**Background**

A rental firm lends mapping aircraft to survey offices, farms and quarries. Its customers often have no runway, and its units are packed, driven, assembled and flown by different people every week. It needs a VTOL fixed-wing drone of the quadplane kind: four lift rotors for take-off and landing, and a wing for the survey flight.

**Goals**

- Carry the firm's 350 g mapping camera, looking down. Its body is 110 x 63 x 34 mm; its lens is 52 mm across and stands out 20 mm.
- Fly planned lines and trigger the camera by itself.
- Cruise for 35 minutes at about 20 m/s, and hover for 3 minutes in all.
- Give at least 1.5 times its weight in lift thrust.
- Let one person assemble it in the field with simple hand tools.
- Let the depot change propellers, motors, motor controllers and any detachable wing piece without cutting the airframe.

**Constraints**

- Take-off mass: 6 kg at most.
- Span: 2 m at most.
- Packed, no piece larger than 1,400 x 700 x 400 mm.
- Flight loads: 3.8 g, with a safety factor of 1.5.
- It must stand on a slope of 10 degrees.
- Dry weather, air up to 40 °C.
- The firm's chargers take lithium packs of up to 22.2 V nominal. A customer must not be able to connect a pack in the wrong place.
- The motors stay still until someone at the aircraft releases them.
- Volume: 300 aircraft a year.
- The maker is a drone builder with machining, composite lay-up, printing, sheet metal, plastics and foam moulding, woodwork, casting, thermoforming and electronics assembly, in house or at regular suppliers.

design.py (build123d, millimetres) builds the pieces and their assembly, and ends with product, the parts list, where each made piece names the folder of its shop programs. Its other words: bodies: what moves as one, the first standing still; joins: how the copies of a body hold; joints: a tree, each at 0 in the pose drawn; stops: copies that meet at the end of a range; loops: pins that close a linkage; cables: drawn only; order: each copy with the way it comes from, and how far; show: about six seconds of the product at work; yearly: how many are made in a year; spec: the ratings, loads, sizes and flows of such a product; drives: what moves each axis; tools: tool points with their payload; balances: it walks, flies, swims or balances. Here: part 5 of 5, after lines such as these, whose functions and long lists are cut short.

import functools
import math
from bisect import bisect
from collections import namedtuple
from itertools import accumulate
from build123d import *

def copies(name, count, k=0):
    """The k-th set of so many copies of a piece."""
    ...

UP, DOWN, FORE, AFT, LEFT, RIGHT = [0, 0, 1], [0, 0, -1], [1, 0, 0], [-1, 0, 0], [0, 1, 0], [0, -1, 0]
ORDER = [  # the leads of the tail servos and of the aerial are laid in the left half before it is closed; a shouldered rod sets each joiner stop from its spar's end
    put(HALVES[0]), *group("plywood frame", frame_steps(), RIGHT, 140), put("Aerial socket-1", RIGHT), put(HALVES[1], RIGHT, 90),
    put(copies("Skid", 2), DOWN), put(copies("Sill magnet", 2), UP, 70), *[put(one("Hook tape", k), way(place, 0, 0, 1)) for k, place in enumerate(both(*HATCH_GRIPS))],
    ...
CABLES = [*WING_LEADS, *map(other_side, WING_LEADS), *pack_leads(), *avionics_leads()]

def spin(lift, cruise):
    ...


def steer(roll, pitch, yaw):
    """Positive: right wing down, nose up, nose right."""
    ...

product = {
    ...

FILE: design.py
    # Rails, and what reaches each load:
    #   Lift 22.2 V from the 6S pack, 46 A in hover, 120 A at the motors' peak: pack lead (10 AWG, AS120) > Power board-1 > a 60 A fuse, an EC5 and a pair (12 AWG) to each
    #     wing socket > wing plug > a pair (14 AWG, XT60) to each 40 A lift controller > three bullets and phase leads (18 AWG, PTFE) inside the boom > lift motor, 30 A at its peak.
    #   Cruise 14.8 V from the 4S pack, 14 A level, 66 A at the motors' peak: pack lead (10 AWG, XT90) > Cruise board-1 > a 40 A fuse, an XT60 and a pair (14 AWG, XT60) to each 40 A
    #     cruise controller > three bullets and phase leads (16 AWG, PTFE) through the firewall > cruise motor, 33 A at its peak.
    #   The two rails differ in their pack plugs and in their wing plugs, so 6S can't reach a 4S controller; each live half has the recessed contacts.
    #   The packs have no cut-off of their own, which would drop the aircraft: each board reports its pack's voltage and current, and the autopilot counts the charge and lands in time.
    #   Logic 5 V: each board has a 5 A converter behind a 3 A fuse, and a six-core lead (5 V, 5 V, current, voltage, ground, ground) to a power input of its own on the autopilot,
    #     which runs on Cruise board-1 and falls back on Power board-1. From its top sockets: satellite receiver, control receiver, buzzer and safety button;
    #     from its front sockets: telemetry radio and airspeed sensor.
    #   Servo 5 V, 4.4 A with all four stalled: the converter on Power board-1, which either pack feeds through a diode (the cruise pack by the link between the boards,
    #     which has a 3 A fuse of its own, so that no short on one board takes the other's converter with it) > a pair (20 AWG, JST VH) to two columns of the autopilot's
    #     output rail > the four servos and the trigger board, each with plus in the middle.
    #   Signals: all eleven outputs leave the output rail. A six-core lead to each wing socket carries the aileron servo's plus, minus and signal, two lift throttles
    #     and their ground; each cruise controller and tail servo has a lead of its own;
    #     the trigger board closes the camera's shutter contact; the telemetry aerial screws on the nose socket for flight.
    #   Stop: until the safety button is pressed, and on the radio's motor kill, the autopilot sends no throttle; a controller that gets none turns its motor off.
    "cables": CABLES,
    "order": ORDER,
    "show": [
        {"move": spin(4, 0), "seconds": 1.4, "steady": True},
        {"move": {**spin(7, 3), **steer(0, 20, 0)}, "seconds": 1.1, "steady": True},
        {"move": {**spin(7, 7), **steer(20, 5, 25)}, "seconds": 1, "steady": True},
        {"move": {**spin(7, 12), **steer(-20, -20, -25)}, "seconds": 1.3, "steady": True},
        {"move": {**spin(11, 14), **steer(0, 0, 0)}, "seconds": 1.4, "steady": True},
    ],
    "spec": {
        "size": [None, 1800, 340],
        "grams": 6000,
        "volts": 22.2,
        "loads": [*[{"on": name, "newtons": 29, "way": UP} for name in copies("Lift motor bell", 2)], {"on": "Cruise motor bell-1", "newtons": 16, "way": FORE}],  # full thrust; both sides are alike
    },
}
